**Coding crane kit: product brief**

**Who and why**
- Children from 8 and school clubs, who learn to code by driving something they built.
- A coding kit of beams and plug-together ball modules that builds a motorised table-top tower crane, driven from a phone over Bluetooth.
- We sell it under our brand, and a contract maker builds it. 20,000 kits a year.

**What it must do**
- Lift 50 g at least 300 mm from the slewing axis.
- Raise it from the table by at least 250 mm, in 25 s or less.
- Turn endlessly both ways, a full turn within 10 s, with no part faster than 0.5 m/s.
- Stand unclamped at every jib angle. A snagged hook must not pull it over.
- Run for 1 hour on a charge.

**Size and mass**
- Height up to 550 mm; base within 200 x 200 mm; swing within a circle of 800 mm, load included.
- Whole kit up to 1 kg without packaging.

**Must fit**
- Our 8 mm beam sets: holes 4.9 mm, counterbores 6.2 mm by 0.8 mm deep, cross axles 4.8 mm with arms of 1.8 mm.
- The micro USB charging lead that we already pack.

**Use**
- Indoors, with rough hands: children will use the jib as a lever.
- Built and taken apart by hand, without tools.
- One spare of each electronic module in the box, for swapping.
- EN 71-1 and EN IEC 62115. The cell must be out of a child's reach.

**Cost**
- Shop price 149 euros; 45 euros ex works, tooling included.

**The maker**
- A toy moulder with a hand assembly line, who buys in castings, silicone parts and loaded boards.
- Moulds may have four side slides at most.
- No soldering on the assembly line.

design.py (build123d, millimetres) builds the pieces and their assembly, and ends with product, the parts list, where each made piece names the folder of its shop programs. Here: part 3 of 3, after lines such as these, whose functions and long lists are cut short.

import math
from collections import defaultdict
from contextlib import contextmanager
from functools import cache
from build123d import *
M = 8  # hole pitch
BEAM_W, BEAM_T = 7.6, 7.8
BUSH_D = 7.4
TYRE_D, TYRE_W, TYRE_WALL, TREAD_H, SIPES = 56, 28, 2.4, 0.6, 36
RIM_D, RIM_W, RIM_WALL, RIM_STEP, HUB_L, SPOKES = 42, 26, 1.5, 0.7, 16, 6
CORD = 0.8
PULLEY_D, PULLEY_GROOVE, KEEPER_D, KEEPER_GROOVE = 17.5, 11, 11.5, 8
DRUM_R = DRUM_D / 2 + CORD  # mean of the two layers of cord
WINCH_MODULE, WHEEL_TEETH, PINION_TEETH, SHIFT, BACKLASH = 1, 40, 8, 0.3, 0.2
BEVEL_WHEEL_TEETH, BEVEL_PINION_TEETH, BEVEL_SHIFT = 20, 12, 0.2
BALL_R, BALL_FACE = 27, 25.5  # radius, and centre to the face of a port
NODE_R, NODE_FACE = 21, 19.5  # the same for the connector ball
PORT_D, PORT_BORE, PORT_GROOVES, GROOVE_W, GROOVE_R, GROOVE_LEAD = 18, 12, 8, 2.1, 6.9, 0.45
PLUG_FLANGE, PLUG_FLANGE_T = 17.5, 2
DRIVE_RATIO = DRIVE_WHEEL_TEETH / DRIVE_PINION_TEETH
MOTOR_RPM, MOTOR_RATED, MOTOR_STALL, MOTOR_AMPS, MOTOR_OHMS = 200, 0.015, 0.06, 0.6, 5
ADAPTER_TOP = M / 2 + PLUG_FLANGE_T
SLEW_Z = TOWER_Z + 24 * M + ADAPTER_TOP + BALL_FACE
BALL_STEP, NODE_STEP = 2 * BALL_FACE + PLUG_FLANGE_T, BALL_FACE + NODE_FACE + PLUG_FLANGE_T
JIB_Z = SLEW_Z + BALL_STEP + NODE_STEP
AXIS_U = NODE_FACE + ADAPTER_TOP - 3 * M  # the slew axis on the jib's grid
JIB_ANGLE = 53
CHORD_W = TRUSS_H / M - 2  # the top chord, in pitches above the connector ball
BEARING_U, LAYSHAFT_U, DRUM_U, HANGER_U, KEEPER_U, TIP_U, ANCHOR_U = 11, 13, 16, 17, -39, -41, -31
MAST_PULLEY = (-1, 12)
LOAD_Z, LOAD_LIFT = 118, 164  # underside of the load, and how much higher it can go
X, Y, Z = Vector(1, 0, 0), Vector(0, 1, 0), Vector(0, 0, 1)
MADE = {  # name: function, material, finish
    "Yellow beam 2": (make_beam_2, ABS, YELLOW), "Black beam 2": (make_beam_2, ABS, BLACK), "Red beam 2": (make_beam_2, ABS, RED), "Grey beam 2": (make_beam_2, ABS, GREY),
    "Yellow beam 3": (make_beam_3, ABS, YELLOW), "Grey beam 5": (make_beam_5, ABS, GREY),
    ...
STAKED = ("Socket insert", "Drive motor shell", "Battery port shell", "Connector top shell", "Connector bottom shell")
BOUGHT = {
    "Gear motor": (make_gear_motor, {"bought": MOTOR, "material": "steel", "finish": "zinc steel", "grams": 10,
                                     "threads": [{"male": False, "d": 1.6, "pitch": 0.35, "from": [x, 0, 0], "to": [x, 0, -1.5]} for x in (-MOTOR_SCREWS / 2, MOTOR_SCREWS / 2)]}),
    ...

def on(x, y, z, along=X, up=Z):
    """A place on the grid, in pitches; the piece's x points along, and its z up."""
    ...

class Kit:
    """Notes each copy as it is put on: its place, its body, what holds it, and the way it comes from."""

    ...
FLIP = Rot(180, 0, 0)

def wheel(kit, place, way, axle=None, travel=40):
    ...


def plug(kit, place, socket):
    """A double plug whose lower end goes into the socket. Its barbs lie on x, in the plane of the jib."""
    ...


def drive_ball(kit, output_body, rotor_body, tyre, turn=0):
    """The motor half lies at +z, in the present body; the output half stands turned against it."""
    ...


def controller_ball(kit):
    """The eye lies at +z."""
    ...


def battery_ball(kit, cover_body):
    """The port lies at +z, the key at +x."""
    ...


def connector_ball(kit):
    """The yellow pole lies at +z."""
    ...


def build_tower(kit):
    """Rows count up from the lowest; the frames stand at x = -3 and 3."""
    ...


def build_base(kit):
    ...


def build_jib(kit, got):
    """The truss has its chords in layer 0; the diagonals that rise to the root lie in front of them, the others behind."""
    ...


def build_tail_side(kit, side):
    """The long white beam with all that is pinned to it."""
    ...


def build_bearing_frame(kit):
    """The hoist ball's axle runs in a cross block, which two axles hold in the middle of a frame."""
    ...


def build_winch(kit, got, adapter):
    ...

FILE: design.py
def build_mast(kit, got):
    u, w = MAST_PULLEY
    kit.put("Frame", on(u, 0, w, Y, X))
    kit.pins("Black pin", [(u + 0.5, v, w + k) for v in (-3, 3) for k in (-2, 2)], X)
    for side in (-1, 1):
        kit.put("Yellow beam 11", on(0, 3 * side, 4, Z, X), X)
        kit.put("Bent connector", on(u, 3 * side, 4, -X, Y), -X)
        kit.put("Long blue pin", on(u, 3.5 * side, w + 1, side * Y, Z), side * Y)
        kit.put("Stay peg", on(u, 4.5 * side, w + 1, X, side * Y), side * Y, 20)
    with kit.within(body="mast pulley"):
        got["mast pulley"] = kit.put("Pulley", on(u, 0, w, X, Y), -X, 20)
        bushes = kit.put("Half bush", [on(u, v, w, X, Y) for v in (-2.25, -0.75, 0.75, 2.25)], -X, 20)
        kit.put("Axle 7", on(u, 0, w, Y, Z), -Y, 60, press=[got["mast pulley"], *bushes])


def build_upper_works(kit, got):
    """On the jib's grid: u toward the tail, v across, w up from the connector ball."""
    root = build_jib(kit, got)
    with kit.within(Location(Plane((AXIS_U, 0, 0), -Z, -X))):
        with kit.group("connector ball", -Z):
            node = connector_ball(kit)
        kit.joins.append([root, node["+z"], "snap"])
        link = plug(kit, FLIP * Pos(0, 0, NODE_FACE + PLUG_FLANGE_T / 2), node["-z"])
        with kit.within(Pos(0, 0, -NODE_STEP)):
            with kit.group("hoist ball", -Z):
                got["hoist"] = drive_ball(kit, "hoist output", "hoist rotor", tyre=False)
            kit.joins.append([link, got["hoist"]["port"], "snap"])
            adapter = kit.put("Ball adapter", Pos(0, 0, -BALL_FACE - ADAPTER_TOP), -Z, body="hoist output", snap=got["hoist"]["output"])
    hangers = []
    for side in (-1, 1):
        out = side * Y
        kit.pins("Long grey pin", [(-4, 2.5 * side, w) for w in (-1, 1)], out)
        kit.put("Frame", on(-2, 3 * side, 0, Z, Y), out)
        kit.pins("Black pin", [(0, 3.5 * side, w) for w in (-3, -1, 1, 3)], out)
        kit.put("Dark L beam", on(0, 4 * side, 1, X, -Y), out)
        kit.put("Grey L beam", on(0, 4 * side, -1, X, Y), out)
        kit.pins("Black pin", [(4, 4.5 * side, w) for w in (-1, 1)], out)
        with kit.group("tail side", out, 30):
            hangers.append(build_tail_side(kit, side))
            kit.pins("Black pin", [(u, 4.5 * side, 0) for u in (4, 6)], out)
            kit.put("T beam", on(4, 5 * side, 0, X, Y), out)
            kit.pins("Blue pin", [(BEARING_U, 3.5 * side, 0)], -out)
        if side < 0:
            with kit.group("bearing frame", [9 * Y, 60 * Z]):
                build_bearing_frame(kit)
    build_winch(kit, got, adapter)
    stubs = [kit.put("Axle 2", on(HANGER_U, v, -2.52, Z, X), -Z, press=hanger) for v, hanger in zip((-1, 1), hangers)]
    got["yoke"] = kit.put("Cross beam", on(HANGER_U, 0, -3, Y, Z), -Z, press=stubs)
    with kit.group("mast", Z):
        build_mast(kit, got)
    return node["+x"]


def hang_counterweight(kit, holder):
    for middle in (-6.5, -14.5):
        axle = kit.put("Axle 8", on(HANGER_U, 0, middle, Z, X), -Z, press=holder)
        first = middle + (1.5 if middle > -M else 0.5)
        for k in (0, 1):
            wheel(kit, on(HANGER_U, 0, first - k * TYRE_W / M), -Z, axle, 70)
        if middle > -M:
            holder = kit.put("Red joiner", on(HANGER_U, 0, middle - 4), -Z, 20, press=axle)


def build_load(kit):
    """From the underside of the lower wheel up; gives the eye and the height of its hole."""
    joint = (2 * TYRE_W - (TYRE_W - HUB_L) / 2) / M + 1
    axle = kit.put("Axle 7", on(0, 0, joint - 3.5, Z, X))
    for k in (0.5, 1.5):
        wheel(kit, Pos(0, 0, k * TYRE_W), Z, axle, 70)
    red = kit.put("Red joiner", on(0, 0, joint), Z, press=axle)
    stub = kit.put("Axle 2", on(0, 0, joint + 1, Z, X), Z, press=red)
    yellow = kit.put("Yellow joiner", on(0, 0, joint + 2), Z, press=stub)
    return kit.put("Eye pin", on(0, 0, joint + 3, Z, X), Z, press=yellow), (joint + 3) * M + 5.4


def tangent(a, ra, b, rb):
    """The straight run between two wheels in the jib's plane; a radius is positive where the cord, heading for the tip, passes over."""
    span = b - a
    angle = math.atan2(span.Z, span.X) + math.asin((ra - rb) / span.length)
    way = Vector(math.cos(angle), 0, math.sin(angle))
    over = Vector(way.Z, 0, -way.X)
    return [(a + over * ra, way), (b + over * rb, way)]


def thread_cords(kit, eye_z):
    r = CORD / 2
    wheels = [(Vector(DRUM_U, 0, 0) * M, DRUM_R + r / 2), (Vector(MAST_PULLEY[0], 0, MAST_PULLEY[1]) * M, PULLEY_GROOVE / 2 + r), (Vector(-37, 0, CHORD_W) * M, BEAM_W / 2 + r),
              (Vector(KEEPER_U, 0, CHORD_W) * M, -KEEPER_GROOVE / 2 - r), (Vector(TIP_U, 0, CHORD_W) * M, PULLEY_GROOVE / 2 + r)]
    run = [point for a, b in zip(wheels, wheels[1:]) for point in tangent(*a, *b)]
    tip, tip_r = wheels[-1]
    fall = tip - X * tip_r
    eye = Vector(fall.X, 0, eye_z)
    kit.cable(CORD, "black", *run, (tip + Z * tip_r, -X), (fall, -Z), (eye + Z * 2.7, -Z, "load"))
    kit.cable(CORD, "black", (eye + Z * 2.7, -X, "load"), (eye - X * 2 + Z * 1.3, -Z, "load"), (eye, X, "load"), (eye + Vector(4, -2, 2), (1, -1, 2), "load"), (eye + Vector(6, -4, 8), (1, -1, 3), "load"))
    for side in (-1, 1):
        link = Vector(ANCHOR_U * M + M * math.cos(math.radians(17)), side * M, CHORD_W * M + M * math.sin(math.radians(17)))
        peg, pin = Vector(MAST_PULLEY[0], 4.5 * side, MAST_PULLEY[1] + 1) * M, Vector(18, 4 * side, 5) * M
        start, over, end = link + Vector(4.1, 0, 1.2), BEAM_T / 2, pin + Vector(-2.4, 0, 2.8)
        front, back = peg + Vector(-0.29, 0, 0.96) * over, peg + Vector(0.38, 0, 0.92) * over
        kit.cable(CORD, "black", (start, front - start), (front, front - start), (back, end - back), (end, end - back))
        kit.cable(CORD, "black", (start, side * Y), (link + Vector(2, side * 4.4, 0.6), -X), (link, -side * Y))  # through the red link
        kit.cable(CORD, "black", (link + Y * side * 4.4, (-1, side, -1)), (link + Vector(-9, side * 5.4, -14), (-1, 0, -3)))  # the knot's tail
        ring = BUSH_D / 2
        kit.cable(CORD, "black", (end, X + Z), (pin + Z * ring, X), (pin + X * ring, -Z), (pin - Z * ring, -X), (pin - X * ring, Z), (end, X + Z))  # round the red pin
        kit.cable(CORD, "black", (pin + Z * ring, X), (pin + Vector(13, side, 4), X))
    # Slack loops through the rims, should a cross axle let go: the counterweight's runs through the free holes of its hangers, the load's is tied to the hoist cord.
    hole, under = Vector(HANGER_U, 0, -1) * M, LOAD_Z - JIB_Z
    kit.cable(CORD, "black", (hole + Y * M, Y), (hole + Y * 13, Y),
              *[(hole + Vector(5.4, y, z), way) for y, z, way in
                ((14.9, -6, -Z), (14.9, -138, -Z), (11.9, -141, -Y), (-11.9, -141, -Y), (-14.9, -138, Z), (-14.9, -6, Z))],
              (hole - Y * 13, Y), (hole + Y * M, Y))
    kit.cable(CORD, "black", (eye + Z * 5, Y, "load"),
              *[(Vector(eye.X - 4, y, z), way, "load") for y, z, way in
                ((6.9, eye_z - 3, -Z), (6.9, under + 6.5, -Z), (4.9, under + 4.5, -Y), (-4.9, under + 4.5, -Y), (-6.9, under + 6.5, Z), (-6.9, eye_z - 3, Z))],
              (eye + Z * 5, Y, "load"))
    return kit.point(*fall)


def lay_out_spares(kit, got):
    first = len(kit.copies)
    with kit.within(Pos(-196, -77, BALL_FACE)), kit.group("spare drive ball", Z):
        drive_ball(kit, "base", "base", tyre=True)
    with kit.within(Pos(-133, -20, NODE_FACE) * Rot(0, 0, 46)), kit.group("spare connector", Z):
        connector_ball(kit)
    with kit.within(Pos(-19, -229, BALL_FACE) * Rot(0, 0, -115) * Rot(90, 0, 0)), kit.group("spare controller", Z):
        controller_ball(kit)
    with kit.within(Pos(100, -130, BALL_FACE) * Rot(0, 0, -20) * FLIP), kit.group("spare battery", -Z):
        got["spare battery"] = battery_ball(kit, "spare usb cover")
    kit.put("Gear 40", Pos(-195, -211, BEAM_T / 2), Z)
    kit.put("H frame", Pos(-103, -144, BEAM_T / 2) * Rot(0, 0, 41), Z)
    kit.put("Grey beam 5", Pos(-86, -231, BEAM_W / 2) * Rot(0, 0, 81) * Rot(90, 0, 0), Z)
    return [name for name in list(kit.copies)[first:] if kit.copies[name][0].endswith(("shell", "Gear 40", "frame", "beam 5"))]


def build_crane():
    kit, got = Kit(), {}
    tower_top = build_tower(kit)
    build_base(kit)
    with kit.within(Rot(0, 0, JIB_ANGLE), "upper works"):
        with kit.within(Pos(0, 0, SLEW_Z)):
            with kit.group("slew ball", Z):
                got["slew"] = drive_ball(kit, "base", "slew rotor", tyre=True, turn=-(JIB_ANGLE % (360 / PORT_GROOVES)))
            kit.joins.append([tower_top, got["slew"]["output"], "snap"])
            lower = plug(kit, Pos(0, 0, BALL_STEP / 2), got["slew"]["port"])
        with kit.within(Pos(0, 0, SLEW_Z + BALL_STEP)):
            with kit.within(on(0, 0, 0, Z, -Y)), kit.group("controller", X):
                ports = controller_ball(kit)
            side = plug(kit, Pos(-BALL_STEP / 2, 0) * on(0, 0, 0, Z, -X), ports["+y"])
            with kit.within(Pos(-BALL_STEP, 0) * on(0, 0, 0, -Y, X)), kit.group("battery", -Z):
                got["battery"] = battery_ball(kit, "usb cover")
            upper = plug(kit, Pos(0, 0, BALL_STEP / 2), ports["+x"])
        with kit.within(Pos(-AXIS_U, 0, JIB_Z)):
            with kit.group("upper works", Z):
                node = build_upper_works(kit, got)
            kit.joins += [[lower, ports["-x"], "snap"], [side, got["battery"]["port"], "snap"], [upper, node, "snap"]]
            hang_counterweight(kit, got["yoke"])
            with kit.within(Pos(TIP_U * M - (PULLEY_GROOVE + CORD) / 2, 0, LOAD_Z - JIB_Z), "load"), kit.group("load", -X, 60):
                got["eye"], eye_z = build_load(kit)
                got["hook"] = kit.point(0, 0, eye_z)
            got["fall"] = thread_cords(kit, LOAD_Z - JIB_Z + eye_z)
            got["across"] = kit.way(Y)
            got["axles"] = {name: kit.point(u * M, 0, w * M) for name, (u, w) in
                            {"layshaft": (LAYSHAFT_U, 0), "drum": (DRUM_U, 0), "mast pulley": MAST_PULLEY, "keeper": (KEEPER_U, CHORD_W), "tip pulley": (TIP_U, CHORD_W)}.items()}
    got["spares"] = lay_out_spares(kit, got)
    return kit, got


if __name__ == "__main__":
    kit, got = build_crane()
    shape = cache(lambda make: make())

    def copies(piece):
        return [place * shape((MADE.get(piece) or BOUGHT[piece])[0]) for place in kit.places[piece]]

    assembly = Compound(children=[
        *copies("Yellow beam 2"),  # Yellow beam 2
        *copies("Black beam 2"),  # Black beam 2
        *copies("Red beam 2"),  # Red beam 2
        *copies("Grey beam 2"),  # Grey beam 2
        *copies("Yellow beam 3"),  # Yellow beam 3
        *copies("Grey beam 5"),  # Grey beam 5
        *copies("Yellow beam 7"),  # Yellow beam 7
        *copies("Grey beam 7"),  # Grey beam 7
        *copies("Dark beam 7"),  # Dark beam 7
        *copies("Yellow beam 11"),  # Yellow beam 11
        *copies("Dark beam 11"),  # Dark beam 11
        *copies("White beam 15"),  # White beam 15
        *copies("Dark L beam"),  # Dark L beam
        *copies("Grey L beam"),  # Grey L beam
        *copies("T beam"),  # T beam
        *copies("Splice link"),  # Splice link
        *copies("Cross beam"),  # Cross beam
        *copies("Cross block"),  # Cross block
        *copies("Frame"),  # Frame
        *copies("H frame"),  # H frame
        *copies("Base panel"),  # Base panel
        *copies("Black pin"),  # Black pin
        *copies("Blue pin"),  # Blue pin
        *copies("Long black pin"),  # Long black pin
        *copies("Long blue pin"),  # Long blue pin
        *copies("Long grey pin"),  # Long grey pin
        *copies("Red stop pin"),  # Red stop pin
        *copies("Yellow stop pin"),  # Yellow stop pin
        *copies("H connector"),  # H connector
        *copies("Root connector"),  # Root connector
        *copies("Bent connector"),  # Bent connector
        *copies("Axle 2"),  # Axle 2
        *copies("Axle 3"),  # Axle 3
        *copies("Axle 7"),  # Axle 7
        *copies("Black axle 7"),  # Black axle 7
        *copies("Axle 8"),  # Axle 8
        *copies("Axle 12"),  # Axle 12
        *copies("Half bush"),  # Half bush
        *copies("Black half bush"),  # Black half bush
        *copies("Red joiner"),  # Red joiner
        *copies("Yellow joiner"),  # Yellow joiner
        *copies("Black joiner"),  # Black joiner
        *copies("Stay peg"),  # Stay peg
        *copies("Black hanger"),  # Black hanger
        *copies("Grey hanger"),  # Grey hanger
        *copies("Eye pin"),  # Eye pin
        *copies("Rim"),  # Rim
        *copies("Tyre"),  # Tyre
        *copies("Pulley"),  # Pulley
        *copies("Keeper pulley"),  # Keeper pulley
        *copies("Drum"),  # Drum
        *copies("Gear 40"),  # Gear 40
        *copies("Gear 8"),  # Gear 8
        *copies("Bevel wheel"),  # Bevel wheel
        *copies("Bevel pinion"),  # Bevel pinion
        *copies("Ball adapter"),  # Ball adapter
        *copies("Plug"),  # Plug
        *copies("Socket insert"),  # Socket insert
        *copies("Drive motor shell"),  # Drive motor shell
        *copies("Drive output shell"),  # Drive output shell
        *copies("Drive tyre"),  # Drive tyre
        *copies("Drive carrier"),  # Drive carrier
        *copies("Journal bush"),  # Journal bush
        *copies("Output hub"),  # Output hub
        *copies("Output wheel"),  # Output wheel
        *copies("Motor pinion"),  # Motor pinion
        *copies("Controller front shell"),  # Controller front shell
        *copies("Controller rear shell"),  # Controller rear shell
        *copies("Controller bridge"),  # Controller bridge
        *copies("Eye key"),  # Eye key
        *copies("Light pipe"),  # Light pipe
        *copies("Screw cap"),  # Screw cap
        *copies("Battery port shell"),  # Battery port shell
        *copies("Battery cell shell"),  # Battery cell shell
        *copies("Power key"),  # Power key
        *copies("USB cover"),  # USB cover
        *copies("Connector top shell"),  # Connector top shell
        *copies("Connector bottom shell"),  # Connector bottom shell
        *copies("Contact board"),  # Contact board
        *copies("Drive board"),  # Drive board
        *copies("Controller board"),  # Controller board
        *copies("Battery board"),  # Battery board
        *copies("Connector board"),  # Connector board
        *copies("Gear motor"),  # Gear motor
        *copies("Motor shaft"),  # Motor shaft
        *copies("Clutch ring"),  # Clutch ring
        *copies("Thrust washer"),  # Thrust washer
        *copies("Screw"),  # Screw
        *copies("Spindle screw"),  # Spindle screw
        *copies("Motor screw"),  # Motor screw
        *copies("Spring pin"),  # Spring pin
        *copies("Cell"),  # Cell
        *copies("Cell pad"),  # Cell pad
        *copies("Cell cushion"),  # Cell cushion
        *copies("Cord winding"),  # Cord winding
    ])

    def hinge(name, body, at, axis, **more):
        return {"name": name, "type": "hinge", "on": "upper works", "moves": body, "at": at, "axis": axis, **more}

    def wind(degrees):
        """The drum, and the pulleys."""
        grooves = {"mast pulley": PULLEY_GROOVE + CORD, "keeper": -KEEPER_GROOVE - CORD, "tip pulley": PULLEY_GROOVE + CORD}
        return {"winch": degrees, **{name: round(degrees * 2 * DRUM_R / d) for name, d in grooves.items()}}

    cord_per_degree = math.radians(DRUM_R)
    winch_ratio = WHEEL_TEETH / PINION_TEETH * BEVEL_PINION_TEETH / BEVEL_WHEEL_TEETH
    ball_gain, winch_gain = 0.95 * DRIVE_RATIO, 0.85 * winch_ratio  # less the losses in the teeth
    slew, hoist = got["slew"], got["hoist"]

    product = {
        "name": "Toy tower crane, from a coding kit of beams and ball modules",
        "yearly": 20000,
        "pieces": {
            **{name: {"folder": make.__name__.removeprefix("make_"), "material": material, "finish": finish, **({"set": True} if name in STAKED else {})}
               for name, (make, material, finish) in MADE.items()},
            **{name: entry for name, (_, entry) in BOUGHT.items()},
        },
        "bodies": dict(kit.bodies),
        "joins": kit.joins + kit.pinned(),
        "joints": [
            hinge("slew", "upper works", slew["at"], slew["axis"], on="base"),
            hinge("slew rotor", "slew rotor", slew["rotor"], slew["axis"]),
            hinge("winch", "drum", got["axles"]["drum"], got["across"], range=[-round(LOAD_Z / cord_per_degree - 5), round(LOAD_LIFT / cord_per_degree)]),
            hinge("hoist output", "hoist output", hoist["at"], [-c for c in hoist["axis"]]),
            hinge("hoist rotor", "hoist rotor", hoist["rotor"], [-c for c in hoist["axis"]]),
            *[hinge(name, name, got["axles"][name], got["across"]) for name in ("layshaft", "mast pulley", "keeper", "tip pulley")],
            got["battery"]["cover"],
            got["spare battery"]["cover"],
            {"name": "hoist", "type": "cord", "on": "upper works", "moves": "load", "at": got["fall"], "axis": [0, 0, -1], "range": [-LOAD_LIFT, LOAD_Z]},
        ],
        "couples": [
            {"follows": "slew rotor", "drive": "slew", "ratio": DRIVE_RATIO, "between": [slew["pinion"], slew["wheel"]]},
            {"follows": "layshaft", "drive": "winch", "ratio": -WHEEL_TEETH / PINION_TEETH, "between": [got["pinion"], got["wheel"]]},
            {"follows": "hoist output", "drive": "layshaft", "ratio": BEVEL_PINION_TEETH / BEVEL_WHEEL_TEETH, "between": [got["bevel wheel"], got["bevel pinion"]]},
            {"follows": "hoist rotor", "drive": "hoist output", "ratio": -DRIVE_RATIO, "between": [hoist["pinion"], hoist["wheel"]]},
            {"follows": "hoist", "drive": "winch", "ratio": -cord_per_degree, "drum": got["drum"]},
        ],
        # The controller holds the slew to 7 rpm, and spreads each start, stop and reversal over 1.2 s. A drive stops when its shunt or its encoder shows a stall.
        # The winch's torques are those at the drum's axle; the drum's clutch passes 0.005 N m of them on to the cord, so a snag or an over-wind harms nothing.
        # There are no limit switches: the hoist is homed by winding up until the drum clicks over, and its range is counted from there.
        "drives": [
            {"joint": "slew", "by": [slew["motor"], slew["shaft"]], "rated": round(MOTOR_RATED * ball_gain, 3), "peak": round(MOTOR_STALL * ball_gain, 3), "speed": 42},
            {"joint": "winch", "by": [hoist["motor"], hoist["shaft"]], "rated": round(MOTOR_RATED * ball_gain * winch_gain, 3), "peak": round(MOTOR_STALL * ball_gain * winch_gain, 3),
             "speed": round(6 * MOTOR_RPM / DRIVE_RATIO / winch_ratio)},
        ],
        "tools": [{"on": got["eye"], "at": got["hook"], "payload_kg": 0.05}],
        "limbs": kit.limbs,
        "beside": got["spares"],
        # One rail: the cell's 3.7 V, 2 A at most, through the fuse, the key's high-side switch and an ideal diode on the battery board. The key cuts both drives.
        # The diode costs 0.06 V, and lets no current back into the cell, so that both battery balls may be plugged in at once.
        # The bus (supply, ground, clock, data) runs from board to contact board by a four-core lead with plugs of 2 A, and from ball to ball through the plugs' spring pins:
        # battery > controller > slew ball, and controller > connector > hoist ball. All of these ride above the slew joint.
        # In each drive ball a six-core lead joins motor and encoder to the drive board's H bridge of 4 A. The board reads a shunt and pulses the 5 ohm motor
        # to 0.6 A at most, its stall current at 3 V: two drives take 1.2 A, the kit's three 1.8 A.
        # There are no brakes: the load asks 0.007 mN m of the motor, less than its brushes' friction.
        "cables": kit.cables,
        "order": kit.order,
        "show": [
            {"move": wind(-1250), "seconds": 1.2},
            {"move": wind(1450), "seconds": 2},
            {"move": {"slew": 180}, "seconds": 2},
            {"move": wind(-1250), "seconds": 2},
        ],
        "spec": {"grams": 900, "volts": 3.7, "watts": 2, "run_hours": 1, "use": "toy"},
    }
